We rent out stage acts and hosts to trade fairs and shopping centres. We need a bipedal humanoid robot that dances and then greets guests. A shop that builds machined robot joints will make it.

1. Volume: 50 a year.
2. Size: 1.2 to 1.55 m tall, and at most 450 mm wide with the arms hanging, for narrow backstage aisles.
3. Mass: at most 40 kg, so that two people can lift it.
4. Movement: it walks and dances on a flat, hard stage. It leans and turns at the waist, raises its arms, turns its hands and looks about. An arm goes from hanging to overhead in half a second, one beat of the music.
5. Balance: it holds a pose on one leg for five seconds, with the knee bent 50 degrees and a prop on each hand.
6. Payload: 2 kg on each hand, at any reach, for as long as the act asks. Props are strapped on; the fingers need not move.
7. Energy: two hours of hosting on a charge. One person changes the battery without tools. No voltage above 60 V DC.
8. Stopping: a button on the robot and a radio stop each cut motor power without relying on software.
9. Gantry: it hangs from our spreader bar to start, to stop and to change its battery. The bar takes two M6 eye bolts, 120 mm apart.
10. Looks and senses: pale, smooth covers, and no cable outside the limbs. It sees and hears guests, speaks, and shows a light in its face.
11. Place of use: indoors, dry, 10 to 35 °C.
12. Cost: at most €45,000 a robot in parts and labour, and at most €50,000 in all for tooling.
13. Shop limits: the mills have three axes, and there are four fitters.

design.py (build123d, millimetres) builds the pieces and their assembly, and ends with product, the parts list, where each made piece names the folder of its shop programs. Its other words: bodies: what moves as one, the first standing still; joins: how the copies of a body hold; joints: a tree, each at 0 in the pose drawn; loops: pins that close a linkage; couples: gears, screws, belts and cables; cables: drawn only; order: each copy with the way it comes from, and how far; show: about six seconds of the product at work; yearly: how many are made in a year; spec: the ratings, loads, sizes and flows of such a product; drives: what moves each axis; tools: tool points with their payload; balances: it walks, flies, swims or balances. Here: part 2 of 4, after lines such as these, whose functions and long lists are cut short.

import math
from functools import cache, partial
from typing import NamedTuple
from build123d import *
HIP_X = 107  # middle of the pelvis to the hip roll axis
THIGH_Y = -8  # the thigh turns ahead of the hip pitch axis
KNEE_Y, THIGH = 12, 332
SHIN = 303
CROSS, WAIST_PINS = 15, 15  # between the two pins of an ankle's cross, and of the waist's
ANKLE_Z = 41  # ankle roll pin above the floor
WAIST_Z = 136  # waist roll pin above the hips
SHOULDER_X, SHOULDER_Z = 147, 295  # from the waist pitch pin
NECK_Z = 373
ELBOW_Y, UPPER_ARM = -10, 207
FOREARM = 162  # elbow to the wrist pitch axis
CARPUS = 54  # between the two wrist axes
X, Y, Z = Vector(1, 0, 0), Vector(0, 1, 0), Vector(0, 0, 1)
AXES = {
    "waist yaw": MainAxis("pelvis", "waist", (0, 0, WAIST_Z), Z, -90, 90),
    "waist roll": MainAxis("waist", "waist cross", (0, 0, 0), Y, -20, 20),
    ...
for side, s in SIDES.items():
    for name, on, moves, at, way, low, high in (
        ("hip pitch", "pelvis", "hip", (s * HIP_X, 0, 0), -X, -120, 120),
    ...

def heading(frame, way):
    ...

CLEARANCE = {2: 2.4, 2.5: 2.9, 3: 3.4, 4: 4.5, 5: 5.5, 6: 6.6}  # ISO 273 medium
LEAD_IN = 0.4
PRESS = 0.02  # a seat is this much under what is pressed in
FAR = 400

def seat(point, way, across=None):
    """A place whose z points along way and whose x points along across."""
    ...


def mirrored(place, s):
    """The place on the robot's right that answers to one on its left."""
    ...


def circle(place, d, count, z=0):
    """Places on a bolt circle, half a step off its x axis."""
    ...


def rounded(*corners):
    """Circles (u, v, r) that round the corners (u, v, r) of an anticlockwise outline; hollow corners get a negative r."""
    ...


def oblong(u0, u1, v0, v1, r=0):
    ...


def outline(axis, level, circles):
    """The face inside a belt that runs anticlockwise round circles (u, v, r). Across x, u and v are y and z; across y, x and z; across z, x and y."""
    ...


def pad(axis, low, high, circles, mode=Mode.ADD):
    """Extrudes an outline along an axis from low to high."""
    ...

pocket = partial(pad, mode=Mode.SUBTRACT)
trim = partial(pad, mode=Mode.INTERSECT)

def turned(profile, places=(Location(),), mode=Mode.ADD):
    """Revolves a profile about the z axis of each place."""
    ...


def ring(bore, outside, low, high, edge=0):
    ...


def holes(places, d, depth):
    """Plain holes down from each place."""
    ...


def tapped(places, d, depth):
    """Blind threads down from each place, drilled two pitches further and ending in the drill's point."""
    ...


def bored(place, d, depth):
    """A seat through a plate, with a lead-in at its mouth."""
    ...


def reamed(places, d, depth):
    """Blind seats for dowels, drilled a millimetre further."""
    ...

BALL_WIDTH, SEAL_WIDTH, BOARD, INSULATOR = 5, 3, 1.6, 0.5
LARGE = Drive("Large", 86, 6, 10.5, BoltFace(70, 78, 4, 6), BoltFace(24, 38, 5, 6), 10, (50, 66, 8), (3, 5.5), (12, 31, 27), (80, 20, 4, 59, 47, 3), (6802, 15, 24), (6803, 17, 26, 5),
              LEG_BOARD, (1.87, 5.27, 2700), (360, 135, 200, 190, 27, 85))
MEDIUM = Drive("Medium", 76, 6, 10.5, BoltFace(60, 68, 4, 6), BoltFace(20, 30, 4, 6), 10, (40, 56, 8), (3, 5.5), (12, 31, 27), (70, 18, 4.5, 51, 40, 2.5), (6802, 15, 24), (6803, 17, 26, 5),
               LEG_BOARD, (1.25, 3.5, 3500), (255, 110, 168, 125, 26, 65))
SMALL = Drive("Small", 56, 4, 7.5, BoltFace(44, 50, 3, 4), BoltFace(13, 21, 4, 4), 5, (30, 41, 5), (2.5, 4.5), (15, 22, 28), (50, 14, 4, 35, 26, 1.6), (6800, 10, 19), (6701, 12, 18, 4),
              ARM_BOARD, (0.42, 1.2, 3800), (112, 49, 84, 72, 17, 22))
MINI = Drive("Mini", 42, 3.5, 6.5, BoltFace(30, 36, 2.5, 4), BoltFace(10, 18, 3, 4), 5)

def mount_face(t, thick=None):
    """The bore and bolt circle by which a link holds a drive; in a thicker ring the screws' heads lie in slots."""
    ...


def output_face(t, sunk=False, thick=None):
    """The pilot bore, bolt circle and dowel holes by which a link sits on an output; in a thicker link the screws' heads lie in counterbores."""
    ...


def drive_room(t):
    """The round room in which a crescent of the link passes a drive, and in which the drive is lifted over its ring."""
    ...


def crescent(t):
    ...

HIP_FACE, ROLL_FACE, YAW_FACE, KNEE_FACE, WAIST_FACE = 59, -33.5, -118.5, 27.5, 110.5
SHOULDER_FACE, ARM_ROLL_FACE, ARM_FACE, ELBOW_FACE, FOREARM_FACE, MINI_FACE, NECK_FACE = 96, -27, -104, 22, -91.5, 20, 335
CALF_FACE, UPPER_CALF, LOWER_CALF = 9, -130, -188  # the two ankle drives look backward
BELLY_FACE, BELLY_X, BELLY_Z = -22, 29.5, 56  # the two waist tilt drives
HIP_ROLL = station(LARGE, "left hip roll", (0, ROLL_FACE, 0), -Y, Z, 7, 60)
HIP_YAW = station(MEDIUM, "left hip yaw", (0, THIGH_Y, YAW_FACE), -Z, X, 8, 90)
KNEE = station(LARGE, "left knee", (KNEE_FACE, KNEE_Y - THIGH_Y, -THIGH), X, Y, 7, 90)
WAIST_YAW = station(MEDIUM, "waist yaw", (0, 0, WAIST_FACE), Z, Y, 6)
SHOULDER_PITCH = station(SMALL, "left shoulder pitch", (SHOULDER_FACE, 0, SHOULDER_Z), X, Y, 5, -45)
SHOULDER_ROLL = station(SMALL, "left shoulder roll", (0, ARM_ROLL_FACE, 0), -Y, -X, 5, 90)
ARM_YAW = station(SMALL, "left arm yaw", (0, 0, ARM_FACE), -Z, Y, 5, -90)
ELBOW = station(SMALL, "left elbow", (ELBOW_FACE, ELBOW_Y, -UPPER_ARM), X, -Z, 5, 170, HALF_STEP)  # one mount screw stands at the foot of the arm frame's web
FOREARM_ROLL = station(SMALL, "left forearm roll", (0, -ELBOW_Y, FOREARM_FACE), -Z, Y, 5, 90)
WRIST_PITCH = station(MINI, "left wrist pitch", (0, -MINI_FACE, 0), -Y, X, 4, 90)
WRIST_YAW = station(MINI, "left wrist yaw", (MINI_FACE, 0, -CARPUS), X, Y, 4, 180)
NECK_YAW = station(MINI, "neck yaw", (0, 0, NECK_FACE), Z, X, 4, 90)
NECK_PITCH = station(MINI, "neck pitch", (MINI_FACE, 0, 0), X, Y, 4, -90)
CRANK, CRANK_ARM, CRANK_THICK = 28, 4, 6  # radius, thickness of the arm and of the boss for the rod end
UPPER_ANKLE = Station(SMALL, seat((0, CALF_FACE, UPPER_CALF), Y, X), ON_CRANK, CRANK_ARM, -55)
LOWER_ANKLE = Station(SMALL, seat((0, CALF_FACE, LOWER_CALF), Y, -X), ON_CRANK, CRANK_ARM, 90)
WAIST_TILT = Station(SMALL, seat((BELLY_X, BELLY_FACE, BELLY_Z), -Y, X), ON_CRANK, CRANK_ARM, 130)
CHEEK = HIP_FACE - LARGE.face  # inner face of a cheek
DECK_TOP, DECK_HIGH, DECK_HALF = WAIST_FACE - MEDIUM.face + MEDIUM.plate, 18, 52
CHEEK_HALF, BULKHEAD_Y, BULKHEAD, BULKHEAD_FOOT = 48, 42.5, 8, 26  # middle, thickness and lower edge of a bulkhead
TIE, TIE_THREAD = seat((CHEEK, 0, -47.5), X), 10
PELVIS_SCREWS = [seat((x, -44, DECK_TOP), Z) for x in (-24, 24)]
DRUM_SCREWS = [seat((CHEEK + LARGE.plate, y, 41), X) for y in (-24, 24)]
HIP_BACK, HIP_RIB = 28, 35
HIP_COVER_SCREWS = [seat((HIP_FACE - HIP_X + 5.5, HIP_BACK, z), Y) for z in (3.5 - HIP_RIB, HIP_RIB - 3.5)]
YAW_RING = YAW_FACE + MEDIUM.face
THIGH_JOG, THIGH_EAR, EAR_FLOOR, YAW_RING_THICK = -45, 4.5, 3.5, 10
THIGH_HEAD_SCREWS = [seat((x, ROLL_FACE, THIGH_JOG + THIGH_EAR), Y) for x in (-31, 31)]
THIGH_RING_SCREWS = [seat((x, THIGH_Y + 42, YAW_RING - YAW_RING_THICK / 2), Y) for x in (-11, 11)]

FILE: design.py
def make_upper_thigh_bracket():
    """A thick head on the roll output, and a half tube round the front of the yaw drive down to its ring."""
    front, head, plate, under, neck, ear = -54, -49.5, ROLL_FACE - HIP_ROLL.thick, YAW_RING - YAW_RING_THICK, 26, 36.5
    yaw_ring = (0, THIGH_Y, MEDIUM.outside / 2)
    tube = [(-15, THIGH_Y - 4, 25.5), (-10, front + 24, 24), (10, front + 24, 24), (15, THIGH_Y - 4, 25.5)]
    with BuildPart() as part:
        pad("z", under, THIGH_JOG, tube)
        trim("x", -FAR, FAR, rounded((front, under), (THIGH_Y - 4, under), (THIGH_Y - 4, -64), (ROLL_FACE, -64), (ROLL_FACE, 0), (front, 0)))
        pad("z", under, YAW_RING, [*tube, yaw_ring, (15, THIGH_Y + 42, 0), (-15, THIGH_Y + 42, 0), yaw_ring])
        pad("y", plate, ROLL_FACE, [(0, 0, 28), (-ear, THIGH_JOG, 0), (ear, THIGH_JOG, 0)])
        pad("y", head, plate, [(0, 0, 28), (-neck, THIGH_JOG, 0), (neck, THIGH_JOG, 0)])
        crescent(HIP_YAW)
        pocket("y", head, plate, [(0, 0, 24)])  # room for the screws' heads
        pocket("y", head, plate - 3.5, [(0, 0, 4.5), (0, -30, 4.5)])  # cable way
        pocket("y", head, ROLL_FACE, [(0, -30, 4.5), (0, -38, 4.5)])
        pocket("y", plate - 5.5, ROLL_FACE, [(0, -38, 4.5), (0, -48, 4.5)])
        holes(THIGH_HEAD_SCREWS, CLEARANCE[3], HIP_ROLL.thick)
        holes(THIGH_HEAD_SCREWS, 6.5, HIP_ROLL.thick - EAR_FLOOR)
        tapped(THIGH_RING_SCREWS, 3, 7)
        output_face(HIP_ROLL)
        mount_face(HIP_YAW, YAW_RING_THICK)
    return part.part


KNEE_WEB = KNEE_FACE - LARGE.face
THIGH_REAR, THIGH_WEB = 23, 9
THIGH_SCREWS = [seat((KNEE_WEB + 3, THIGH_REAR, z), Y) for z in (-160, -220)]


def make_thigh_frame():
    """A channel from the yaw output to the knee drive's ring; its flanges run on to the drive, and a driver passes between them."""
    knee, outer, front, under, room = KNEE_Y - THIGH_Y, KNEE_WEB + THIGH_WEB, -26, YAW_FACE - HIP_YAW.thick, LARGE.outside / 2 + 0.5
    inner, bend, end, sweep, low = front + 6, 60 - THIGH, 20 - THIGH, 11.5, 4  # the front flange keeps its thickness where it swings back to the ring
    with BuildPart() as part:
        pad("x", KNEE_WEB, outer, [(THIGH_REAR, YAW_FACE, 0), (front, YAW_FACE, 0), (front, 60 - THIGH, 0), (knee - 48, 25.5 - THIGH, -11), (knee, -THIGH, LARGE.outside / 2), (THIGH_REAR + 8, 50.3 - THIGH, -8)])
        pad("x", -8, KNEE_WEB, rounded((THIGH_REAR, under - 10), (front, under - 10), (front, bend), (front + sweep, end), (THIGH_REAR, end)))
        pad("x", low, KNEE_WEB, oblong(front, THIGH_REAR, under - 10, under))
        pad("x", -THIGH_REAR, KNEE_WEB, oblong(front, THIGH_REAR, under, YAW_FACE))
        pocket("x", -8, KNEE_WEB, rounded((inner, bend, 10), (inner + sweep, end), (THIGH_REAR - 4, end), (THIGH_REAR - 4, under, 4.5), (inner, under, 4.5)))
        pocket("x", -8, KNEE_WEB, [(knee, -THIGH, room)])
        pocket("x", -8, low, oblong(front, 0, end, bend))  # the driver passes over the front flange's end
        for z in (-170, -240):
            pocket("x", KNEE_WEB, outer, [(-1, z, 9)])
        output_face(HIP_YAW)
        mount_face(KNEE, THIGH_WEB)
        tapped(THIGH_SCREWS, 3, 7)
    return part.part


class Cross(NamedTuple):
    """Two pins at right angles, each in two drawn cups; the widths are over the thrust washers."""
    name: str
    pin: int
    apart: int
    cup: tuple  # outside, length
    wide: int
    long: int
    ears: tuple  # outer faces of the pitch fork and of the roll posts, from the middle

    fork = property(lambda c: c.wide / 2 + CROSS_PLAY)
    post = property(lambda c: c.long / 2 + CROSS_PLAY)
    boss = property(lambda c: c.cup[0] / 2 + c.pin / 4)
    needle = property(lambda c: f"HK{c.pin:02}{c.cup[1]:02}")


EAR, CROSS_PLAY, WASHER = 9, 0.1, 0.5
PIN_PRESS = 0.03  # the m6 pin is 0.02 to 0.045 tight in its fork
ANKLE_CROSS = Cross("Ankle cross", 10, CROSS, (14, 12), 36, 34, (24, 24))  # in a twisting landing (38 N m) with a full toe push, a cup bears 2.2 kN of its 6.9 kN
WAIST_CROSS = Cross("Waist cross", 10, WAIST_PINS, (14, 12), 52, 50, (35, 35))  # at the yaw drive's peak a cup bears 2.3 kN of its 6.9 kN
FORK, POST, (FORK_OUT, POST_OUT) = ANKLE_CROSS.fork, ANKLE_CROSS.post, ANKLE_CROSS.ears


def pin_length(half):
    """The shortest ISO 8734 pin that spans a fork: from 35 on, they come in steps of 5."""
    return 5 * math.ceil(2 * half / 5)


def pin_bore(c, place, depth):
    bored(place, c.pin - PIN_PRESS, depth)


SHIN_FRONT, SHIN_REAR, SHIN_HALF = -22, CALF_FACE - SMALL.face + SMALL.plate, 32
SHIN_TOP, KNEE_PLATE, KNEE_FRONT = -52, 11, -27  # thickness and front edge of the plate on the knee's output
SHIN_SCREWS = [seat((x, SHIN_REAR, z), Y) for x, z in ((-19, -58), (0, -227))]
CALF_SCREW = seat((0, SHIN_REAR, -84), Y)  # holds the rear shell while the front one is off
SHIN_BOARD, SHIN_BOARD_AT = (44, 30), seat((0, -33, -78), -Y)
SHIN_BOARD_HOLES, SHIN_OUTLET = [Pos(x, 7, 0) for x in (-18, 18)], 11  # an ankle drive's socket from the board's middle


def make_shin_frame():
    """A slab with two pockets for the ankle drives, a thick plate on the knee output above it and the ankle's fork below."""
    room, top, ankle, out = SMALL.outside / 2 + 0.5, SHIN_TOP, -245, KNEE_FACE + KNEE_PLATE
    posts = [SHIN_BOARD_AT * p for p in SHIN_BOARD_HOLES]
    with BuildPart() as part:
        pad("y", SHIN_FRONT, SHIN_REAR, rounded((-25, top), (-SHIN_HALF, -112, 20), (-SHIN_HALF, -198, 20), (-FORK_OUT, -228, 20), (-FORK_OUT, ankle), (FORK_OUT, ankle), (FORK_OUT, -228, 20), (SHIN_HALF, -198, 20),
                                                (SHIN_HALF, -116, 20), (out, -80), (out, top)))
        pad("x", KNEE_FACE, out, [(0, 0, -KNEE_FRONT), (KNEE_FRONT, top - 4, 0), (SHIN_REAR, top - 4, 0)])
        pad("y", KNEE_FRONT, SHIN_REAR, rounded((4, top), (13, -80), (out, -80), (out, top + 8), (KNEE_FACE, top + 8), (KNEE_FACE, top, 7)))  # the plate's root
        for p in posts:
            pad("y", p.position.Y, SHIN_FRONT, [(p.position.X, p.position.Z, 2.7)])
        pad("x", -FORK_OUT, FORK_OUT, [(SHIN_REAR, ankle, 0), (SHIN_FRONT, ankle, 0), (0, -SHIN, EAR), (SHIN_REAR + 13, 22 - SHIN, -14)])  # waisted for the rod ends
        pocket("y", SHIN_FRONT, 20, rounded((-FORK, -SHIN - 15), (FORK, -SHIN - 15), (FORK, 30 - SHIN, 9), (-FORK, 30 - SHIN, 9)))
        for z in (UPPER_CALF, LOWER_CALF):
            pocket("y", SHIN_FRONT, SHIN_REAR - SMALL.plate, [(0, z, room)])
        pocket("y", SHIN_FRONT, SHIN_REAR - SMALL.plate, oblong(-8, 8, LOWER_CALF, UPPER_CALF))
        pocket("y", SHIN_FRONT, SHIN_REAR, oblong(-16, 16, -262, -234, 9))
        pocket("x", KNEE_FACE + KNEE.thick, out, [(0, 0, 3.5), (KNEE_FRONT, 0, 3.5)])  # cable way
        output_face(KNEE, thick=KNEE_PLATE)
        tapped(posts, 2, 5)
        tapped([CALF_SCREW], 3, 7)
        mount_face(UPPER_ANKLE)
        mount_face(LOWER_ANKLE)
        pin_bore(ANKLE_CROSS, seat((FORK_OUT, 0, -SHIN), X), 2 * FORK_OUT)
        holes(SHIN_SCREWS, CLEARANCE[3], SHIN_REAR - SHIN_FRONT)
    return part.part


def cup_seats(c):
    """The cross's four end faces."""
    return [seat(Vector(0, 0, z) + way * (s * (span / 2 - WASHER)), way * s) for z, way, span in ((0, X, c.wide), (-c.apart, Y, c.long)) for s in (1, -1)]


def make_cross(c):
    """The pitch pin runs through its origin, the roll pin below it. Each pair of cups shares one bore, and is pressed in with a stepped mandrel that stops on the cross's face."""
    wide, long, r = c.wide / 2 - WASHER, c.long / 2 - WASHER, c.boss
    with BuildPart() as part:
        pad("x", -wide, wide, [(0, 0, r), (-r, -r, 0), (r, -r, 0)])
        pad("y", -long, long, [(0, -c.apart, r), (r, r - c.apart, 0), (-r, r - c.apart, 0)])
        for place, span in zip(cup_seats(c), (wide, wide, long, long)):
            bored(place, c.cup[0] - PRESS, span)
    return part.part


BALL_SCREW = 6  # class 12.9 at 12 kN: the rod end's 11 mm seat holds 1.8 kN and 21 N m, against a peak of 1 kN and 9 N m
SOLE, FOOT_PLATE, SHOE_WELL = 5, 5, 2.6
FOOT_TOP = SOLE + FOOT_PLATE - ANKLE_Z
HEEL_PINS = [seat((way * EAR, CRANK, CROSS), X * way) for way in (1, -1)]
SHOE_SCREWS = [seat((x, y, SOLE - ANKLE_Z), -Z) for x, y in ((-18, -95), (18, -95), (-20, -45), (20, -45), (0, 46))]


def make_foot_plate():
    with BuildPart() as part:
        pad("z", SOLE - ANKLE_Z, FOOT_TOP, [(0, 28, 28), (-12, -85, 24), (0, -110, 27), (12, -85, 24)])
        pad("x", -EAR, EAR, rounded((-POST_OUT, FOOT_TOP), (CRANK + 8, FOOT_TOP), (CRANK + 8, CROSS + 6, 5), (POST + 4, CROSS + 6, 3), (POST + 4, EAR), (POST, EAR), (POST, -14, 4.5), (-POST, -14, 4.5), (-POST, EAR), (-POST_OUT, EAR)))
        pin_bore(ANKLE_CROSS, seat((0, -POST_OUT, 0), -Y), CRANK + 8 + POST_OUT)
        holes(HEEL_PINS[:1], BALL_SCREW, 2 * EAR)
        holes(SHOE_SCREWS, CLEARANCE[3], FOOT_PLATE)
        holes(SHOE_SCREWS, 6.5, SHOE_WELL)
    return part.part


# ---------------------------------------------------------------- cranks and rods
BALL, BALL_LONG, ROD_END = 15, 17, 25  # high-misalignment rod end M6: ball, over its necks, centre to shank's end
ROD_THREAD = 8  # the rod ends are set on it with threadlocker, their eyes lined up in a jig
ROD_LENGTHS = {}  # ball to ball; each linkage works its own out


def make_crank():
    with BuildPart() as part:
        pad("z", 0, CRANK_ARM, [(0, 0, 15), (CRANK, 0, 6)])
        pad("z", CRANK_ARM, CRANK_THICK, [(CRANK, 0, 6)])
        output_face(UPPER_ANKLE)
        holes([Pos(CRANK, 0, CRANK_THICK)], BALL_SCREW, CRANK_THICK)
    return part.part


def rod_profile(length):
    body = length - 2 * ROD_END
    return [(0, -ROD_THREAD), (3, -ROD_THREAD, 0.6), (3, -2), (2.3, -2), (2.3, 0), (4, 0, LEAD_IN), (4, body, LEAD_IN), (2.3, body), (2.3, body + 2), (3, body + 2), (3, body + ROD_THREAD, 0.6), (0, body + ROD_THREAD)]


def make_rod(length):
    with BuildPart() as part:
        turned(rod_profile(length))
    return part.part


def make_rod_end_body():
    """The ball's bore lies along z, the shank along x."""
    with BuildPart() as part:
        turned(ring(0, 19, -2.25, 2.25))
        turned([(0, 8), (2.2, 8), (2.2, 10), (4.5, 14), (4.5, ROD_END), (0, ROD_END)], [seat((0, 0, 0), X)])
        holes([seat((ROD_END, 0, 0), X)], 6, ROD_THREAD + 1.5)
        Sphere(BALL / 2 + 0.03, mode=Mode.SUBTRACT)
    return part.part


def make_rod_end_ball():
    """Its necks flare to a wide seat."""
    half = BALL_LONG / 2
    with BuildPart() as part:
        Sphere(BALL / 2)
        turned([(0, -half), (5.5, -half), (5.5, 0.7 - half), (4.25, 1.7 - half), (4.25, half - 1.7), (5.5, half - 0.7), (5.5, half), (0, half)])
        Cylinder(BALL_SCREW / 2 + 0.02, BALL_LONG, mode=Mode.SUBTRACT)
    return part.part


# ---------------------------------------------------------------- waist and torso frame
YOKE_BASE, YOKE_R = WAIST_FACE - WAIST_Z, 48
YOKE_PINS = [seat((way * 42, BELLY_FACE - CRANK_THICK, 0), -Y) for way in (1, -1)]
COLLAR_SCREWS = [seat((x, y, YOKE_BASE + WAIST_YAW.thick), Z) for x in (-19, 19) for y in (-35, 36)]


def make_waist_yoke():
    top, lug, post, out = YOKE_BASE + WAIST_YAW.thick, BELLY_FACE - CRANK_THICK, WAIST_CROSS.post, WAIST_CROSS.ears[1]
    with BuildPart() as part:
        pad("z", YOKE_BASE, top, [(0, 0, YOKE_R - 2), (-YOKE_R, lug + 8, 0), (-YOKE_R, lug, 0), (-20, -34, 8), (20, -34, 8), (YOKE_R, lug, 0), (YOKE_R, lug + 8, 0)])
        for low, high in ((-out, -post), (post, out)):
            pad("y", low, high, [(0, 0, 10), (-10, top, 0), (10, top, 0)])
        for pin_place in YOKE_PINS:
            x = pin_place.position.X
            pad("y", lug, lug + 8, [(x, 0, 6), (x - 6, top, 0), (x + 6, top, 0)])
        output_face(WAIST_YAW)
        pin_bore(WAIST_CROSS, seat((0, -out, 0), -Y), 2 * out)
        holes(YOKE_PINS, BALL_SCREW, 8)
        holes(COLLAR_SCREWS, 3, WAIST_YAW.thick)
    return part.part


TORSO_IN, TORSO_HALF, BRACE = SHOULDER_FACE - SMALL.face, 50, 9
BAY_FLOOR, BAY_HIGH, BAY_HALF, SHELF = 94, 121, 43, 8
RAIL, BATTERY_IN = 8, 79.5  # height of the rails that guide the battery, and where it ends
BRIDGE_LOW, BRIDGE_HALF = NECK_FACE - MINI.face + MINI.plate - 7, 14
BLOCK_FRONT = BELLY_FACE + SMALL.face - SMALL.plate
BLOCK_REAR, BLOCK_HALF = 20, 61
BLOCK_SCREWS = [seat((x, y, 0), Z) for x in (-55, 0, 55) for y in (-11, 13)]
BLOCK_DOWELS = [seat((x, 1, 0), Z) for x in (-55, 55)]
FRAME_DOWEL = 4  # 10 long, 6 of it in the piece that it is pressed into
COMPUTER_SCREWS = [seat((x, y, 0), Z) for x in (-28, 28) for y in (-38, 38)]
RESISTOR_Y = 9  # the brake resistor's middle on the bay's roof
RESISTOR_SCREWS = [seat((x, y - RESISTOR_Y, 0), Z) for x, y in ((-52, -9), (-72, 9))]
DOCK_SCREWS = [seat((83, y, 0), Z) for y in (-19, 19)]
SHELF_SCREWS = [seat((TORSO_IN, y, 0), X) for y in (-38, 0, 38)]
SHELF_DOWELS = [seat((TORSO_IN, y, 0), X) for y in (-28, 28)]
THERMOSTAT_AT, THERMOSTAT_TAB = Pos(-52, -22, 0), 1.3  # on the bay's roof, beside the brake resistor
CARRIER_SCREWS = [seat((x, TORSO_HALF, 0), Y) for x in (-66, -20, 20, 66)]
BACK_SCREWS = [seat((x, TORSO_HALF, 0), Y) for x in (-78, 78)]
ROOF = BAY_FLOOR + BAY_HIGH + SHELF
SHELVES = (BAY_FLOOR - SHELF / 2, ROOF - SHELF / 2)
BRIDGE_SCREWS = [seat((TORSO_IN, y, BRIDGE_LOW + 3.5), X) for y in (-8, 8)]
BRIDGE_DOWEL = seat((TORSO_IN, 0, BRIDGE_LOW + 3.5), X)
LIFTING_POINTS = [seat((x, 0, 343), Z) for x in (-60, 60)]  # M6 for eye bolts: it hangs on a gantry to start, stop and change its battery, and dances without them
FLANK_SCREWS = [seat((TORSO_IN + SMALL.plate, 0, z), X) for z in (80, 233)]
CHEST_SCREWS = [seat((TORSO_IN + SMALL.plate, -22, z), X) for z in (80, 230)]


def make_waist_block():
    """A box with a deep pocket for each tilt drive, on the fork of the waist's cross."""
    top, room, fork, out = BAY_FLOOR - SHELF, SMALL.outside / 2 + 0.4, WAIST_CROSS.fork, WAIST_CROSS.ears[0]
    wall, low = BLOCK_HALF - BELLY_X, BELLY_Z - BLOCK_HALF + BELLY_X
    with BuildPart() as part:
        pad("y", BLOCK_FRONT, BLOCK_REAR, rounded((-BLOCK_HALF, top), (-BLOCK_HALF, low, wall - 12), (BLOCK_HALF, low, wall - 12), (BLOCK_HALF, top)))
        pad("x", -out, out, [(0, 0, 10), (BLOCK_REAR, low, 0), (BLOCK_FRONT, low, 0)])
        pocket("y", BLOCK_FRONT, BLOCK_REAR, rounded((-fork, -15), (fork, -15), (fork, low, 6.5), (-fork, low, 6.5)))
        for s in (1, -1):
            pocket("y", BLOCK_FRONT + SMALL.plate, BLOCK_REAR, [(s * BELLY_X, BELLY_Z, room)])
            mount_face(WAIST_TILT._replace(fixed=mirrored(WAIST_TILT.fixed, s), clock=s * WAIST_TILT.clock))
        tapped([Pos(0, 0, top) * p for p in BLOCK_SCREWS], 4, 8)
        reamed([Pos(0, 0, top) * p for p in BLOCK_DOWELS], FRAME_DOWEL - PRESS, 6)
        pin_bore(WAIST_CROSS, seat((out, 0, 0), X), 2 * out)
    return part.part


def make_shelf():
    """Floor and, turned over, roof of the battery bay. Its two rails open out at the mouth."""
    half = SHELF / 2
    with BuildPart() as part:
        pad("z", -half, half, oblong(-TORSO_IN, TORSO_IN, -TORSO_HALF, TORSO_HALF, 2))
        for s in (1, -1):
            rail = ((2 - TORSO_IN, BAY_HALF + 1), (8 - TORSO_IN, BAY_HALF), (BATTERY_IN, BAY_HALF), (BATTERY_IN, BAY_HALF + 3), (2 - TORSO_IN, BAY_HALF + 3))
            pad("z", half, half + RAIL, [(x, s * y, 0) for x, y in rail[::s]])
            pocket("z", -half, half, oblong(*sorted((s * 12, s * 46)), -32, 32, 8))
            pocket("z", -half, half - 2.5, oblong(*sorted((s * 31, s * 58)), -TORSO_HALF - 7, -24, 6.5))  # a tilt rod's end swings through
        holes([Pos(0, 0, half) * p for p in BLOCK_SCREWS], CLEARANCE[4], SHELF)
        holes([Pos(0, 0, half) * p for p in BLOCK_SCREWS], 8, 4.2)
        holes([Pos(0, 0, half) * p for p in BLOCK_DOWELS], FRAME_DOWEL + PRESS, SHELF)
        holes([Pos(0, 0, half) * p for p in [*COMPUTER_SCREWS, *DOCK_SCREWS, *RESISTOR_SCREWS, Rot(180, 0, 0) * THERMOSTAT_AT * Rot(180, 0, 0)]], 3, SHELF)
        tapped([mirrored(p, s) for p in SHELF_SCREWS for s in (1, -1)], 4, 9)
        reamed([mirrored(p, s) for p in SHELF_DOWELS for s in (1, -1)], FRAME_DOWEL - PRESS, 6)
        tapped([Rot(0, 0, turn) * p for p in CARRIER_SCREWS + BACK_SCREWS for turn in (0, 180)], 3, 7)
    return part.part

def make_torso_side(braced=False):
    """The right one has the battery's window. The left one is cross-braced: with both carriers and both shelves it closes the bay on five sides, and takes all the fore-and-aft load."""
    top, out = BRIDGE_LOW + 7, TORSO_IN + SMALL.plate
    rear = [(22, 80, 5), (TORSO_HALF - 5, SHELVES[0], 5), (TORSO_HALF - 10, SHELVES[1], 10), (0, SHOULDER_Z, 31), (BRIDGE_HALF - 3, top - 3, 3)]
    middle, wide, high = BAY_FLOOR + BAY_HIGH / 2, TORSO_HALF - BRACE, BAY_HIGH / 2 - 2
    beside, above = (BRACE / 2 * math.hypot(wide, high) / side for side in (high, wide))  # the windows' tips, from the crossing
    with BuildPart() as part:
        pad("x", TORSO_IN, out, [*rear, *[(-y, z, r) for y, z, r in rear[::-1]]])
        if braced:
            for window in (((beside, 0), (wide, above - high), (wide, high - above)), ((0, above), (wide - beside, high), (beside - wide, high))):
                for way in (1, -1):
                    pocket("x", TORSO_IN, out, rounded(*[(way * y, middle + way * z, 6.5) for y, z in window]))
        else:
            pocket("x", TORSO_IN, out, oblong(-BAY_HALF, BAY_HALF, BAY_FLOOR, BAY_FLOOR + BAY_HIGH, 4))
        mount_face(SHOULDER_PITCH)
        holes([Pos(SMALL.plate, 0, z) * p for p in SHELF_SCREWS for z in SHELVES], CLEARANCE[4], SMALL.plate)
        holes([Pos(SMALL.plate, 0, 0) * p for p in BRIDGE_SCREWS], CLEARANCE[3], SMALL.plate)
        holes([Pos(SMALL.plate, 0, z) * p for p in SHELF_DOWELS for z in SHELVES] + [Pos(SMALL.plate, 0, 0) * BRIDGE_DOWEL], FRAME_DOWEL + PRESS, SMALL.plate)
        holes(FLANK_SCREWS, 3, SMALL.plate)
        holes([Pos(0, y, 0) * p for p in CHEST_SCREWS for y in (0, -2 * p.position.Y)], CLEARANCE[3], SMALL.plate)
    return part.part


def make_neck_bridge():
    top = BRIDGE_LOW + 7
    with BuildPart() as part:
        pad("z", BRIDGE_LOW, top, [(-TORSO_IN, -BRIDGE_HALF, 0), (0, 0, 26), (TORSO_IN, -BRIDGE_HALF, 0), (TORSO_IN, BRIDGE_HALF, 0), (0, 0, 26), (-TORSO_IN, BRIDGE_HALF, 0)])
        pocket("z", BRIDGE_LOW, top - MINI.plate, [(0, 0, MINI.outside / 2 + 0.5)])
        for point in LIFTING_POINTS:
            pad("z", top, point.position.Z, [(point.position.X, 0, 6)])
            holes([point], 6, point.position.Z - BRIDGE_LOW)
        mount_face(NECK_YAW)
        tapped([mirrored(p, s) for p in BRIDGE_SCREWS for s in (1, -1)], 3, 7)
        reamed([mirrored(BRIDGE_DOWEL, s) for s in (1, -1)], FRAME_DOWEL - PRESS, 6)
    return part.part


# ---------------------------------------------------------------- arm and neck brackets
ARM_RING, FOREARM_RING = ARM_FACE + SMALL.face, FOREARM_FACE + SMALL.face
TUBE_OUT, TUBE_EDGE, ARM_RING_THICK = 32.3, -10.5, 7  # a half tube that passes a small drive, from the drive's axis; the ring at its end
ELBOW_RING_THICK = 6.5
HAUNCH, HAUNCH_END, HAUNCH_HALF = 3, -36, 21  # in the shoulder bracket's corner: its height on the ear, where it ends, half its width
COWL_SCREWS = [seat((-41, ARM_ROLL_FACE + HAUNCH, z), Y) for z in (-14.5, 14.5)]
SHOULDER_WAY = -43  # where the arm's lead passes the shoulder bracket's ear
ARM_PLUG, ARM_PLUG_AT, ARM_PLUG_EAR = (20, 8, 6.5), seat((-21.5, ARM_ROLL_FACE - SHOULDER_ROLL.thick, 0), -Y), Pos(-5, 6.5, BOARD)
UPPER_ARM_SCREWS = [seat((0, -TUBE_OUT, z), -Y) for z in (-60, -86)]
SHOULDER_SCREWS = [seat((x, TUBE_EDGE, -35), Y) for x in (-19, 19)]
ARM_SCREWS = [seat((8, 16, z), Y) for z in (-124, -158)]
FOREARM_SCREWS = [seat((TUBE_OUT, -ELBOW_Y, z), X) for z in (-50, -76)]


def make_shoulder_bracket():
    """An angle between two outputs; a haunch carries the arm past the lead's slot."""
    wall, ear, top = SHOULDER_FACE - SHOULDER_X, ARM_ROLL_FACE - SHOULDER_ROLL.thick, ARM_ROLL_FACE + HAUNCH
    inside, half, r = wall + SHOULDER_PITCH.thick, HAUNCH_HALF, 4.5
    with BuildPart() as part:
        pad("x", wall, inside, [(0, 0, 18), (top, half, 0), (top, -half, 0)])
        pad("y", ear, top, oblong(wall, HAUNCH_END, -half, half))
        pad("y", ear, ARM_ROLL_FACE, [(0, 0, 18), (HAUNCH_END, half, 0), (HAUNCH_END, -half, 0)])
        output_face(SHOULDER_PITCH)
        output_face(SHOULDER_ROLL)
        holes(COWL_SCREWS, CLEARANCE[2], top - ear)
        pocket("y", ear, ARM_ROLL_FACE, [(inside + r, z, r) for z in (-r, r)])  # passes the lead with its half of the plug
        pocket("y", ARM_ROLL_FACE, top, oblong(inside, 0, -2 * r, 2 * r, r))
        holes([ARM_PLUG_AT * ARM_PLUG_EAR * Pos(0, 0, -BOARD)], 2, SHOULDER_ROLL.thick)
    return part.part


def make_upper_arm_bracket():
    """The roll drive's ring and saddle, on a half tube round the front of the yaw drive."""
    ring_back, r, edge, under = ARM_ROLL_FACE + SMALL.face, SMALL.outside / 2, TUBE_EDGE, ARM_RING - ARM_RING_THICK
    ring_front, roof = ring_back - ARM_RING_THICK + 0.5, ARM_RING + drive_room(ARM_YAW)[2]
    tube = [(x, edge, TUBE_OUT + edge) for x in (-6, 6)]
    with BuildPart() as part:
        pad("z", under, roof + 9, tube)
        trim("z", under, 0, oblong(-FAR, FAR, -FAR, edge))
        pocket("y", -FAR, ring_front + 2, [(-40, -55, 0), (0, roof - 0.5, 0), (40, -55, 0), (40, 0, 0), (-40, 0, 0)])  # the cowl's ear swings past
        pad("y", ring_front + 2, edge, [(0, 0, r), (3 - r, roof + 9, 0), (r - 3, roof + 9, 0)])
        pocket("y", ring_back, edge, [(0, 0, r + 0.4)])
        pocket("y", ring_back, edge, oblong(-r - 1, r + 1, -14, r))
        pad("y", ring_front, ring_back, [(0, 0, r)])
        pad("z", under, ARM_RING, [*tube, (0, 0, r)])
        crescent(ARM_YAW)
        holes(UPPER_ARM_SCREWS, 3, TUBE_OUT - r)
        tapped(SHOULDER_SCREWS, 3, 7)
        mount_face(SHOULDER_ROLL, ring_back - ring_front)
        mount_face(ARM_YAW, ARM_RING_THICK)
    return part.part


def make_arm_frame():
    """A channel from the arm's yaw output to the elbow drive's ring."""
    web, half, under, end = ELBOW_FACE - SMALL.face, 16, ARM_FACE - ARM_YAW.thick, 30 - UPPER_ARM
    eye = [(ELBOW_Y, -UPPER_ARM, SMALL.outside / 2), (half + 2, 20 - UPPER_ARM, -6), (half, end, 0)]
    with BuildPart() as part:
        pad("x", web, web + SMALL.plate, [(half, ARM_FACE, 0), (-half, ARM_FACE, 0), (-half - 5, -UPPER_ARM + 31.2, -5), *eye])
        pad("x", web, web + ELBOW_RING_THICK, [(half, end + 12, 0), (3 - half, end + 12, 0), (-half - 2, -UPPER_ARM + 32.1, -5), *eye])  # the ring laps over the channel's end
        pad("x", -half, web, oblong(-half, half, under, ARM_FACE))
        pad("x", 2, web, oblong(-half, half, end, under - 9))
        pad("x", web - 3, web, oblong(-half, half, under - 9, under))
        pocket("x", 2, web - 3, oblong(3.5 - half, half - 3.5, end, under))
        output_face(ARM_YAW)
        mount_face(ELBOW, ELBOW_RING_THICK)
        holes(ARM_SCREWS, 3, 3.5)
    return part.part


def make_forearm_bracket():
    """A thick head on the elbow's output, and a half tube round the outside of the roll drive."""
    axis, r, edge, head, under = -ELBOW_Y, SMALL.outside / 2, 13, ELBOW_FACE + 9, FOREARM_RING - ARM_RING_THICK
    roof, front_blend, rear_blend = FOREARM_RING + drive_room(FOREARM_ROLL)[2], 6, 10.5
    tube = [(TUBE_OUT - 26, axis + y, 26) for y in (-2, 2)]
    with BuildPart() as part:
        pad("z", under, roof + 4, tube)
        trim("y", -FAR, FAR, rounded((edge, under), (40, under), (40, 0), (ELBOW_FACE, 0), (ELBOW_FACE, -42), (edge, -42)))
        pocket("x", edge, 40, rounded((axis - 19, 0), (-40, 0), (-40, -42), (axis - 19, -42, front_blend)))  # the shell's lugs pass
        pocket("x", edge, 40, rounded((axis + 15, -42, rear_blend), (40, -42), (40, 0), (axis + 15, 0)))
        pad("z", under, FOREARM_RING, [*tube, (0, axis, r)])
        pad("x", ELBOW_FACE, head, [(0, 0, 17.5), (axis - 19, roof, 0), (axis + 15, roof, 0), (axis + 15, roof + 4, 0), (axis + 13, -15, 0)])
        crescent(FOREARM_ROLL)
        pocket("x", ELBOW_FACE + ELBOW.thick, head, [(0, 0, 14.5)])  # room for the screws' heads
        pocket("x", ELBOW_FACE + ELBOW.thick + 1, head, [(0, 0, 2.5), (axis - 3, -19, 2.5)])  # cable way
        pocket("x", ELBOW_FACE, head, [(axis - 3, -19, 2.5), (axis - 1, -23, 2.5)])
        pocket("x", ELBOW_FACE, ELBOW_FACE + 5, [(axis - 1, -23, 2.5), (axis, roof - 1, 2.5)])
        output_face(ELBOW)
        mount_face(FOREARM_ROLL, ARM_RING_THICK)
        holes(FOREARM_SCREWS, 3, TUBE_OUT - r)
    return part.part


MINI_RING = MINI_FACE - MINI.face
WRIST_TOP = FOREARM + FOREARM_FACE
WRIST_SCREWS = [seat((x, -MINI_RING, 44), Y) for x in (-11, 11)]
CARPUS_SCREWS = [seat((x, -MINI_FACE - WRIST_PITCH.thick, z), -Y) for x, z in ((4, -20), (4, -32))]


def make_wrist_bracket():
    half = 16
    with BuildPart() as part:
        pad("y", -MINI_RING - MINI.plate, -MINI_RING, [(0, 0, MINI.outside / 2), (half, WRIST_TOP, 0), (-half, WRIST_TOP, 0)])
        pad("y", -MINI_RING, half, oblong(-half, half, WRIST_TOP - FOREARM_ROLL.thick, WRIST_TOP))
        output_face(FOREARM_ROLL)
        mount_face(WRIST_PITCH)
        holes(WRIST_SCREWS, CLEARANCE[2], MINI.plate)
    return part.part


def make_carpus_bracket():
    """An angle from the pitch output to the yaw drive's ring, whose edge runs out into the plate."""
    front, out, blend = -MINI_FACE - WRIST_PITCH.thick, MINI_RING + MINI.plate, 8
    with BuildPart() as part:
        pad("y", front, -MINI_FACE, [(0, 0, 13), (0, -34, 8), (MINI_RING - 4.2, -46.2, -4.2), (MINI_RING, -46.5, 0), (out, -46.5, 0), (out, -20, 0)])
        pad("x", MINI_RING, out, [(0, -CARPUS, MINI.outside / 2), (blend - MINI_FACE, -21, -blend), (-MINI_FACE, -20, 0), (front, -20, 0), (front, -46.5, 0)])
        output_face(WRIST_PITCH)
        mount_face(WRIST_YAW)
        holes(CARPUS_SCREWS, 2.5, WRIST_PITCH.thick)
    return part.part


CUFF, CUFF_THICK = 29, 4  # the hand's flange below the wrist yaw axis, and the head's above the neck pitch axis
HAND_SCREWS = circle(seat((0, 0, -CUFF), Z), 24, 4)


def make_hand_bracket(hole=CLEARANCE[3]):
    """Carries a hand; with tapped holes and turned over, it carries the head."""
    out, half = MINI_FACE + WRIST_YAW.thick, 17
    with BuildPart() as part:
        pad("x", MINI_FACE, out, [(0, 0, 13), (-half, -CUFF, 0), (half, -CUFF, 0)])
        pad("z", -CUFF - CUFF_THICK, -CUFF, [(0, 0, half), (out, -half, 0), (out, half, 0)])
        output_face(WRIST_YAW)
        holes(HAND_SCREWS, hole, CUFF_THICK)
        holes([Pos(0, 0, -CUFF)], 10, CUFF_THICK)
    return part.part


def make_neck_bracket():
    base, half = NECK_FACE - NECK_Z, 14
    with BuildPart() as part:
        pad("x", MINI_RING, MINI_RING + MINI.plate, [(0, 0, MINI.outside / 2), (-half, base, 0), (half, base, 0)])
        pad("x", -half, MINI_RING, oblong(-half, half, base, base + NECK_YAW.thick))
        output_face(NECK_YAW)
        mount_face(NECK_PITCH)
    return part.part


# ---------------------------------------------------------------- sculpted bodies
WALL, SEAM, CREASE = 2, 0.4, 0.6  # shells are printed and painted at this yearly number
ALONG_X, ALONG_Y = seat((0, 0, 0), X, Y), seat((0, 0, 0), -Y, X)  # for rows that run along x (across: y, z) or forward (across: x, z)


def evened(rows, count):
    """Rows at even steps, on curves that pass through the given ones and never overshoot them."""
    steps = [math.hypot(b[0] - a[0], max(abs(v - u) for u, v in zip(a[1:5], b[1:5]))) for a, b in zip(rows, rows[1:])]
    rates = [[(v - u) / h for u, v in zip(a, b)] for a, b, h in zip(rows, rows[1:], steps)]
    slopes = [rates[0], *([2 * p * q / (p + q) if p * q > 0 else 0 for p, q in zip(a, b)] for a, b in zip(rates, rates[1:])), rates[-1]]
    out = []
    for i in range(count):
        run, k = i * sum(steps) / (count - 1), 0
        while k < len(steps) - 1 and run > steps[k]:
            run, k = run - steps[k], k + 1
        t, h = run / steps[k], steps[k]
        out.append([(1 + 2 * t) * (1 - t) ** 2 * a + t * (1 - t) ** 2 * h * p + t * t * (3 - 2 * t) * b + t * t * (t - 1) * h * q for a, b, p, q in zip(rows[k], rows[k + 1], slopes[k], slopes[k + 1])])
    return out


def section_at(z, x0, x1, y0, y1, front, rear, points):
    """An outline across z whose front and rear halves are as full as their powers: 2 an ellipse, 5 nearly square."""
    ring_points = []
    for k in range(points):
        c, s = math.cos(turn := math.tau * (k + 0.5) / points + math.pi / 2), math.sin(turn)
        n = rear if s > 0 else front
        reach = (abs(c) ** n + abs(s) ** n) ** (-1 / n)
        ring_points.append(Vector((x0 + x1 + (x1 - x0) * c * reach) / 2, (y0 + y1 + (y1 - y0) * s * reach) / 2, z))
    return Wire([Edge.make_spline(ring_points, periodic=True, parameters=list(range(points + 1)))])


@cache
def body(rows, wall=0.0, closed=(True, True), count=16, points=24):
    """A smooth solid through rows (z, x0, x1, y0, y1, front power, rear power). With a wall: the room inside it, which runs past an end that isn't closed."""
    rows = evened(sorted((*row, row[-1])[:7] for row in rows), count)
    if wall:
        inner = []
        for k, row in enumerate(rows):
            a, b = rows[max(k - 1, 0)], rows[min(k + 1, count - 1)]
            inner.append([row[0], *(row[i] + (1 if i % 2 else -1) * wall * math.hypot(1, (b[i] - a[i]) / (b[0] - a[0])) for i in range(1, 5)), *row[5:]])
        low, high = (rows[k][0] + way * (wall if shut else -1) for k, way, shut in ((0, 1, closed[0]), (-1, -1, closed[1])))
        fits = [row for row in inner if min(row[2] - row[1], row[4] - row[3]) > 3]
        rows = [row for row in fits if min(low, high) + 1 < row[0] < high - 1] if wall > 0 else fits[1:-1]
        for level, end, other, place in ((low, fits[0], fits[1], 0), (high, fits[-1], fits[-2], count)):
            if end in (inner[0], inner[-1]):
                t = (level - end[0]) / (other[0] - end[0])
                rows.insert(place, [u + (v - u) * t for u, v in zip(end, other)])
        rows = evened(rows, count)
    return Solid.make_loft([section_at(*row, points) for row in rows])


def even_rows(*rows):
    """Rows (z, half width, y0, y1, powers) of a body that is alike on both sides."""
    return tuple((z, -half, half, *rest) for z, half, *rest in rows)


def prism(axis, low, high, circles):
    return Solid.extrude(outline(axis, low, circles), {"x": X, "y": Y, "z": Z}[axis] * (high - low))


def block(x=(-FAR, FAR), y=(-FAR, FAR), z=(-FAR, FAR)):
    return prism("z", *z, oblong(*x, *y))


def drum(place, r, low, high, edge=0):
    """A barrel about the place's z, with rounded edges."""
    barrel = Solid.make_cylinder(r, high - low, Plane.XY.offset(low))
    return place * (barrel.fillet(edge, barrel.edges().filter_by(GeomType.CIRCLE)) if edge else barrel)


def cut(*tools):
    add(list(tools), mode=Mode.SUBTRACT)


def keep(tool):
    add(tool, mode=Mode.INTERSECT)


def half_of(axis, level, way):
    """All on one side of a seam."""
    return block(**{axis: (level + SEAM / 2, FAR) if way > 0 else (-FAR, level - SEAM / 2)})


def creases(line, under):
    """A shallow crease on each side of a front shell's middle, along circles (x, z, r), down to the body under the skin."""
    cut(*[prism("y", -FAR, -15, [(s * x, z, r) for x, z, r in line]) - under for s in (1, -1)])


def bosses(places, d, inside, long=70):
    """Posts from each place out to the shell."""
    add([(drum(place, d / 2, 0, long) & inside) for place in places])


def lugs(places, inside, ways):
    """Short posts that stand on the wall beside them, clear of the frame."""
    for p, way in zip(places, ways):
        add((seat(p.position, heading(p, Z), way) * prism("z", 0, 10, [(0, 0, SMALL_BOSS / 2), (20, 0, SMALL_BOSS / 2)])) & inside)


def screw_seats(places, d, floor, across):
    """Clearance holes through a floor, and wells for the heads beyond it."""
    turned([(0, -1), (d / 2, -1), (d / 2, floor), (across / 2, floor), (across / 2, 90), (0, 90)], places, Mode.SUBTRACT)


def sunk_seats(places, floor):
    """Countersinks for M3, with the head's top at floor."""
    turned([(0, -1), (CLEARANCE[3] / 2, -1), (CLEARANCE[3] / 2, floor - 1.66), (3.36, floor), (3.6, floor), (3.6, 60), (0, 60)], places, Mode.SUBTRACT)


def pilots(places, d, depth):
    """Holes in which tapping screws cut their thread."""
    holes([p * Rot(180, 0, 0) for p in places], round(0.8 * d, 1), depth)


def facing(places, through=0):
    """The places that look the other way, so far behind them."""
    return [p * Pos(0, 0, -through) * Rot(180, 0, 0) for p in places]


FLOOR = 2.5  # under a screw's head in a shell
SMALL_BOSS, BOSS = 6.6, 8.4
SMALL_WELL, WELL = 4.6, 6.2


BARB, CAP_RIM, CAP_COLLAR = 0.5, 2, 5.5  # a cap overlaps its hole by the rim; the collar gives its fingers their length


def snap_fingers(hole, top, deep, wide, prised=False):
    """Three fingers for a hole of that radius and depth. A square ledge comes free when the shell is unscrewed; one at 45 degrees lets go at some 30 N."""
    ledge = [(hole + BARB, -deep - BARB), (hole - 0.1, 0.1 - deep)] if prised else [(hole + BARB, -deep - 0.1), (hole - 0.1, -deep - 0.1)]
    turned([(hole - 1, top), (hole - 1, -deep - 3), (hole - 0.3, -deep - 3), (hole + BARB, -deep - 1), *ledge, (hole - 0.1, top)])
    with BuildSketch(Plane.XY.offset(top)) as bands:
        with PolarLocations(hole, 3, start_angle=60):
            Rectangle(8, wide)
    extrude(bands.sketch, -top - deep - 3, mode=Mode.INTERSECT)


def cap_seat(place, across):
    """The hole and collar for a cap, in a wall whose outer face lies on the place."""
    hole = across - 2 * CAP_RIM
    turned(ring(hole, hole + 3.2, -CAP_COLLAR, -WALL / 2), [place])
    holes([place], hole, CAP_COLLAR)


def make_cap(across):
    """A slightly domed disc. The wrist's is prised off, as it hides the screws that hold its own shell."""
    r = across / 2
    with BuildPart() as part:
        snap_fingers(r - CAP_RIM, 0, CAP_COLLAR, 16 if across > 60 else 7, prised=across == WRIST_DISC)
        with BuildSketch(Plane.XZ):
            with BuildLine():
                Polyline((r, 1.2), (r, 0), (0, 0), (0, 2.4))
                TangentArc((0, 2.4), (r, 1.2), tangent=(1, 0))
            make_face()
        revolve(axis=Axis.Z)
    return part.part


# ---------------------------------------------------------------- pelvis
PELVIS_TOP, BAND, DRUM_R, DRUM_IN = 110, 75, 54, 17
PELVIS_ROWS = ((PELVIS_TOP, 64, 61, 38), (BAND + 3, 68, 70, 44), (BAND, 68, 70, 44))  # height, half width, half depth, half width of the front face
SHIELD_ROWS = ((BAND + 3, 52, 70, 44), (52, 39, 68, 34), (22, 27, 64, 23), (-15, 22, 60, 18), (-60, 20, 60, 16))


def faceted(rows, wall=0):
    octagon = lambda z, a, b, f: [(x * u, y * v, z) for x, y, turn in ((1, 1, 1), (-1, 1, -1), (-1, -1, 1), (1, -1, -1)) for u, v in ((a - wall, b - (a - f) - wall * 0.4), (f - wall * 0.4, b - wall))[::turn]]
    return Solid.make_loft([Wire.make_polygon(octagon(*row)) for row in rows], ruled=True)


def drum_body(grown=0):
    """The blue housing round a hip pitch drive, with bevelled outer corners."""
    shape = prism("x", DRUM_IN - grown, HIP_FACE - 0.5, [(0, 0, DRUM_R + grown), (56, BAND - 4.3, 4 + grown), (-56, BAND - 4.3, 4 + grown)])
    corner = 106 + 1.4 * grown
    return shape & prism("z", -FAR, FAR, [(corner, 0, 0), (0, corner, 0), (0, -corner, 0)])


LOUVRES = [(52, 82 + 3 * k) for k in range(7)]  # x, z on the band's corners


def make_pelvis_shield():
    """Front and rear are alike."""
    side = lambda wall: prism("x", -FAR, FAR, [(0, 0, DRUM_R + 3.5 - wall), (73 - wall, BAND, 0), (73 - wall, 120, 0), (wall - 73, 120, 0), (wall - 73, BAND, 0)])
    room_rows = ((PELVIS_TOP - WALL, *PELVIS_ROWS[0][1:]), PELVIS_ROWS[1], (BAND + WALL, *PELVIS_ROWS[2][1:]))
    with BuildPart() as part:
        add([faceted(PELVIS_ROWS), faceted(SHIELD_ROWS) & side(0)])
        cut(faceted(room_rows, WALL), faceted(SHIELD_ROWS, WALL) & side(WALL))
        cut(drum_body(0.3), Rot(0, 0, 180) * drum_body(0.3), block((-HIP_FACE + 3, HIP_FACE - 3), (-CHEEK_HALF - 0.5, CHEEK_HALF + 0.5), (BAND - 5, BAND + 5)), drum(Location(), MEDIUM.outside / 2 + 1.5, 100, 120))
        keep(half_of("y", 0, -1))
        cut(*[prism("y", -FAR, -50, [(s * (x - 3), z - 0.5, 0.6), (s * (x + 3), z + 0.5, 0.6)]) for x, z in LOUVRES for s in (1, -1)])
        add([drum(p, 4.5, 0, PELVIS_TOP - DECK_TOP - 1) for p in PELVIS_SCREWS])
        sunk_seats(PELVIS_SCREWS, PELVIS_TOP - DECK_TOP)
    return part.part


def make_hip_drum():
    wall = CHEEK + LARGE.plate
    with BuildPart() as part:
        add(drum_body())
        cut(drum_body(-1.8) & block(x=(0, wall)), block((0, DRUM_IN + 4), (-51, 51), (0, FAR)), drum(ALONG_X, DRUM_R - 1.8, 0, DRUM_IN + 4), block((0, wall), (-CHEEK_HALF - 0.5, CHEEK_HALF + 0.5), (60, FAR)))
        cut(drum(ALONG_X, LARGE.outside / 2 + 0.3, 0, HIP_FACE), drum(TIE, 4.3, 0, 20))
        screw_seats(DRUM_SCREWS, CLEARANCE[3], 2, WELL)
    return part.part


def make_waist_collar():
    """Low at the front, where it runs round the tilt rods and lets them and their screws pass over it."""
    low, seat_z = YOKE_BASE + 0.5, YOKE_BASE + WAIST_YAW.thick
    with BuildPart() as part:
        turned([(52, low), (55, low), (55, -14), (50, -3), (48, -3), (52.5, -14.5), (52.5, seat_z + FLOOR), (30, seat_z + FLOOR), (30, seat_z), (52, seat_z)])
        cut(block(y=(-FAR, -18)), drum(Location(), 47, -30, 0) & block(y=(-FAR, 28)), block((-13, 13), (0, WAIST_CROSS.ears[1] + 0.5)))
        pad("z", low, -16, rounded((-54.5, -12), (-54.5, -53, 7), (54.5, -53, 7), (54.5, -12), (51.5, -12), (51.5, -50, 4), (-51.5, -50, 4), (-51.5, -12)))
        for x in (-19, 19):
            pad("z", seat_z, seat_z + FLOOR, [(x, -35, 5), (x, -47, 5)])
        holes([p * Pos(0, 0, FLOOR) for p in COLLAR_SCREWS], CLEARANCE[3], FLOOR)
    return part.part


# ---------------------------------------------------------------- hip and leg
ROLL_DRUM_R, ROLL_DRUM_END, HIP_CAP_END = 45.5, 49, 68
HIP_CORNER = (HIP_FACE - HIP_X + 0.5, HIP_RIB + 2.5)
HIP_CAP_SCREWS = circle(seat((0, ROLL_DRUM_END, 0), Y, X), 77, 3)


def make_hip_cover():
    """The blue sleeve over the roll drive, with three vents on top and a sunk band at its end."""
    (x, z), front = HIP_CORNER, ROLL_FACE + 0.5
    with BuildPart() as part:
        pad("y", front, HIP_BACK + WALL, [(0, 0, ROLL_DRUM_R), (x, z, 0), (x, -z, 0)])
        add(drum(seat((0, 0, 0), Y), ROLL_DRUM_R, HIP_BACK, ROLL_DRUM_END))
        pocket("y", front, HIP_BACK, [(0, 0, ROLL_DRUM_R - WALL), (x - 2, z - WALL, 0), (x - 2, WALL - z, 0)])
        cut(drum(seat((0, 0, 0), Y), ROLL_DRUM_R - WALL, 0, ROLL_DRUM_END))
        turned(ring(2 * ROLL_DRUM_R - 1.4, 2 * ROLL_DRUM_R, ROLL_DRUM_END - 7, ROLL_DRUM_END), [seat((0, 0, 0), Y)], Mode.SUBTRACT)
        add([drum(p, 3.3, -12, 0) + drum(p * Pos(3.5, 0, 0), 2.5, -12, 0) for p in HIP_CAP_SCREWS])
        pilots(facing(HIP_CAP_SCREWS), 2.2, 9)
        holes([p * Pos(0, 0, WALL) for p in HIP_COVER_SCREWS], CLEARANCE[3], WALL)
        for y in (0, 11, 22):
            pocket("z", 30, 60, [(-14, y, 1.8), (12, y, 1.8)])
    return part.part


def make_hip_cap():
    r, high = ROLL_DRUM_R - 1, HIP_CAP_END - ROLL_DRUM_END
    places = circle(Location(), 77, 3)
    with BuildPart() as part:
        turned([(0, high), (r - 7, high), (r, high - 6), (r, 0), (r - WALL, 0), (r - WALL, high - 7), (r - 8, high - WALL), (0, high - WALL)])
        add([drum(p, 4.5, 0, high - 5.5) for p in places])
        screw_seats(places, CLEARANCE[2], FLOOR, SMALL_WELL)
        cut(*[p * block((0, 10), (-SMALL_WELL / 2, SMALL_WELL / 2), (FLOOR, 30)) for p in places])
    return part.part


THIGH_ROWS = even_rows((43, 9, -41, -24, 2.2), (40, 21, -48, -8, 2.4), (31, 33, -54, 12, 2.7), (16, 40, -57, 28, 2.8), (-5, 42, -59, 37, 2.8), (-55, 43, -61, 40, 2.8), (-119, 43.5, -62, 40, 2.7, 2.9),
                       (-180, 42, -61, 38, 2.4, 3.1), (-235, 38, -57, 32, 2.3, 3.4), (-280, 35.5, -47, 26, 2.4, 3.6), (-308, 34, -36, 23, 2.8, 3.6), (-330, 31, -24, 20, 3, 3.6))
THIGH_FACET = ((-66, -60), (-58, -225, 500), (-44, -288, 150), (-21, -340))  # y, z and radius of the flat strip down the thigh
THIGH_CREASE = ((24, -195, 0.4), (19, -290, 1.5))
THIGH_SEAM, THIGH_SPLIT = YAW_FACE + 0.3, -6
KNEE_R, KNEE_IN, KNEE_OUT = 46, -35, 45
KNEE_AXLE = seat((0, KNEE_Y - THIGH_Y, -THIGH), X)
KNEE_COVER, KNEE_COVER_SCREWS = seat((KNEE_IN, KNEE_Y - THIGH_Y, -THIGH), -X, Z), circle(Location(), 81, 3)
THIGH_PAIRS = [seat((way * x, THIGH_SPLIT - THIGH_Y, z), Y) for x, z in ((40, -136), (38.5, -185), (35, -234)) for way in (1, -1)]


def thigh_body(wall=0.0):
    return body(THIGH_ROWS, wall, count=26)


def flattened(solid, facet, wall):
    """All of a limb that lies behind the flat strip down its front."""
    return solid & prism("x", -FAR, FAR, rounded((80, facet[-1][1]), (80, facet[0][1]), *[(y + wall, *rest) for y, *rest in facet]))


def make_upper_thigh_shell(way):
    """The dome ahead of the roll drum and the sleeve round the yaw drive."""
    with BuildPart() as part:
        add(thigh_body() & block(z=(THIGH_SEAM, FAR)))
        cut(thigh_body(WALL))
        pocket("y", ROLL_FACE - 0.3, FAR, [(0, 0, ROLL_DRUM_R + 1.2), (-70, 50, 0), (-70, -61, 0), (-22, -55, 6)])
        keep(half_of("y", THIGH_SPLIT, way))
        if way < 0:
            lid = lambda grown: prism("y", -FAR, ROLL_FACE - 2, oblong(-27 - grown, 27 + grown, -42 - grown, FAR, 22 + grown))
            cut(lid(0.8) - lid(0) - thigh_body(CREASE))  # seam of the lid over the hip's screws, which is printed as one with the dome
            places = facing(THIGH_HEAD_SCREWS, HIP_ROLL.thick)
            bosses(places, BOSS, thigh_body(WALL / 2))
            pilots(places, 2.9, 7)
        else:
            bosses(THIGH_RING_SCREWS, BOSS, thigh_body(WALL / 2))
            screw_seats(THIGH_RING_SCREWS, CLEARANCE[3], FLOOR, WELL)
    return part.part


def make_thigh_shell(way):
    """Tapers into the knee's barrel; three screw scoops on each side of the rear panel."""
    on_axis, split, knee = Pos(0, -THIGH_Y, 0), THIGH_SPLIT - THIGH_Y + way * SEAM / 2, KNEE_Y - THIGH_Y - 4 + way * SEAM / 2
    solid = lambda wall=0.0: on_axis * flattened(thigh_body(wall), THIGH_FACET, wall)
    inside = on_axis * thigh_body(WALL / 2)
    with BuildPart() as part:
        add([solid() & block(z=(-FAR, THIGH_SEAM - SEAM)), drum(KNEE_AXLE, KNEE_R, KNEE_IN, KNEE_FACE - 0.5, 1.5)])
        cut(solid(WALL), drum(KNEE_AXLE, KNEE_R - WALL, KNEE_IN + WALL, 40), drum(KNEE_AXLE, KNEE_R - 5, -60, 0), drum(KNEE_AXLE, KNEE_R + 1, KNEE_FACE - 0.5, 60))
        posts = facing([KNEE_COVER * p for p in KNEE_COVER_SCREWS])
        add([drum(p, SMALL_BOSS / 2 + 0.5, 0, 8.5) for p in posts])
        pilots(posts, 2.2, 8)
        trim("x", -FAR, FAR, rounded(*[(split, 0), (split, -255, 30), (knee, -283, 20), (knee, -FAR), (way * FAR, -FAR), (way * FAR, 0)][::way]))  # the seam swings back to the barrel's middle
        if way > 0:
            bosses(THIGH_PAIRS, BOSS, inside)
            bosses(THIGH_SCREWS, BOSS, inside)
            screw_seats(THIGH_PAIRS + THIGH_SCREWS, CLEARANCE[3], FLOOR, WELL)
        else:
            creases(THIGH_CREASE, solid(CREASE))
            bosses(facing(THIGH_PAIRS), BOSS, inside, 14)
            pilots(facing(THIGH_PAIRS), 2.9, 12)
    return part.part


def make_knee_cover():
    """The dark inner cap, with three screw scoops and the ridge under which the cable leaves the drive."""
    r, hole, high = KNEE_R - 0.5, KNEE_R - 5, 12
    with BuildPart() as part:
        turned([(hole + 1, 0), (r, 0), (r, 4), (r - 9, high), (0, high + 1), (0, high + 1 - WALL), (r - 10, high - WALL), (hole + 1, 4.5)])
        add([drum(p, 3.9, 0, high - 1) & Solid.make_cone(r + 3.7, r - 9.8, high) for p in KNEE_COVER_SCREWS])
        screw_seats(KNEE_COVER_SCREWS, CLEARANCE[2], FLOOR, SMALL_WELL)
        pad("z", high - 1.5, high + 4, [(0, 0, 8), (r - 15, 0, 6.5)])
        pocket("z", high - 3, high + 2.2, [(0, 0, 6), (r - 15, 0, 4.5)])
    return part.part


SHIN_ROWS = ((15, -9, 9, -54, -30, 2.6), (-12, -25, 31, -56, 6, 2.6), (-45, -38, 43, -57, 36, 2.7, 3), (-80, -42, 43, -55, 44, 2.7, 3.2),  # its outer side runs up into the knee's disc
             *even_rows((-125, 42.5, -55, 47, 2.6, 3.6), (-195, 42, -53.5, 45, 2.6, 4.1), (-232, 35, -46, 42, 2.7, 4.1), (-265, 29, -37, 38, 3, 3.8), (-292, 27.5, -33, 34, 3, 3.8)))
SHIN_FACET = ((-52, 25), (-54.5, -50, 400), (-51, -195, 300), (-29, -300))  # y, z and radius of the flat strip down the shin
SHIN_SPLIT, SHIN_CREASE = -6, ((17, -22, 1.5), (5, -165, 0.4))


def shin_body(wall=0.0):
    """Flattened down the front, and dished behind the knee where the thigh folds into it."""
    dish = Rot(-AXES["left knee"].high, 0, 0) * Pos(0, -KNEE_Y, THIGH) * body(even_rows(*[(z, half + 6 + wall, -40, y + 1.5 + wall, 2.6, 3.6) for z, _, half, _, y, *_ in THIGH_ROWS[-6:]]), count=10)
    return flattened(body(SHIN_ROWS, wall, (True, False), 20), SHIN_FACET, wall) - dish

def make_shin_shell(way):
    """A point ahead of the knee, the calf, a tab on each side of the ankle, and the outer knee disc."""
    axle, clear = seat((0, 0, 0), X), KNEE_R + 1.2
    with BuildPart() as part:
        add([shin_body(), drum(axle, KNEE_R - 0.5, KNEE_FACE - 3, KNEE_OUT, 2.5)])
        cut(shin_body(WALL), drum(axle, KNEE_R - 0.5 - WALL, 0, KNEE_OUT - WALL), block((KNEE_FACE - 1, KNEE_FACE + KNEE_PLATE + 0.5), (KNEE_FRONT - 0.5, 15), (-56, 0)), block((-24.5, 24.5), (-12, 16), (-300, -280)), block((20, 33.5), (-35, -20), (-42, -24)))
        cut(drum(axle, clear, -FAR, KNEE_FACE))
        cap_seat(axle * Pos(0, 0, KNEE_OUT), KNEE_DISC)
        pocket("x", -FAR, FAR, rounded((-60, -300), (-8, -300), (-16, -266, 6), (-60, -264)))
        pocket("x", -FAR, FAR, rounded((7, -300), (60, -300), (60, -236), (20, -239, 8)))
        keep(half_of("y", SHIN_SPLIT, way))
        if way > 0:
            bosses([*SHIN_SCREWS, CALF_SCREW], BOSS, shin_body(WALL / 2))
            screw_seats([*SHIN_SCREWS, CALF_SCREW], CLEARANCE[3], FLOOR, WELL)
        else:
            creases(SHIN_CREASE, shin_body(CREASE))
            places = facing(SHIN_SCREWS, SHIN_REAR - SHIN_FRONT)
            bosses(places, BOSS, shin_body(WALL / 2))
            pilots(places, 2.9, 12)
    return part.part


KNEE_DISC = 80
SHOE_BASE = SOLE - ANKLE_Z
SHOE_ROWS = tuple((-y, -half, half, SHOE_BASE - high, SHOE_BASE + high, n) for y, half, high, n in (
    (-143, 10, 7, 2.4), (-139, 22, 13, 2.6), (-126, 34, 19, 2.8), (-100, 40, 25, 2.8), (-70, 39, 35, 2.6), (-38, 35, 50, 2.5), (0, 33, 54, 2.8), (35, 33, 58, 3.2), (52, 27, 60, 3.2), (60, 17, 58, 3), (63, 7, 52, 2.6)))
SOLE_OUTLINE = [(0, 31, 33), (-13, -92, 28), (0, -117, 27), (13, -92, 28)]


def make_shoe():
    """A low shoe, open round the ankle, with a heel tab."""
    with BuildPart() as part:
        add(ALONG_Y * body(SHOE_ROWS, count=22) & block(z=(SHOE_BASE, FAR)))
        cut(ALONG_Y * body(SHOE_ROWS, WALL, count=22))
        pocket("x", -FAR, FAR, rounded((-34, 41), (-34, 5, 8), (-10, -7, 20), (35, -3, 12), (57, 41)))
        pocket("z", -12, 40, oblong(-12, 12, -30, 42, 4))
        places = facing(SHOE_SCREWS, FOOT_PLATE)
        bosses(places, BOSS, ALONG_Y * body(SHOE_ROWS, WALL / 2, count=22))
        pilots(places, 2.9, 8)
    return part.part
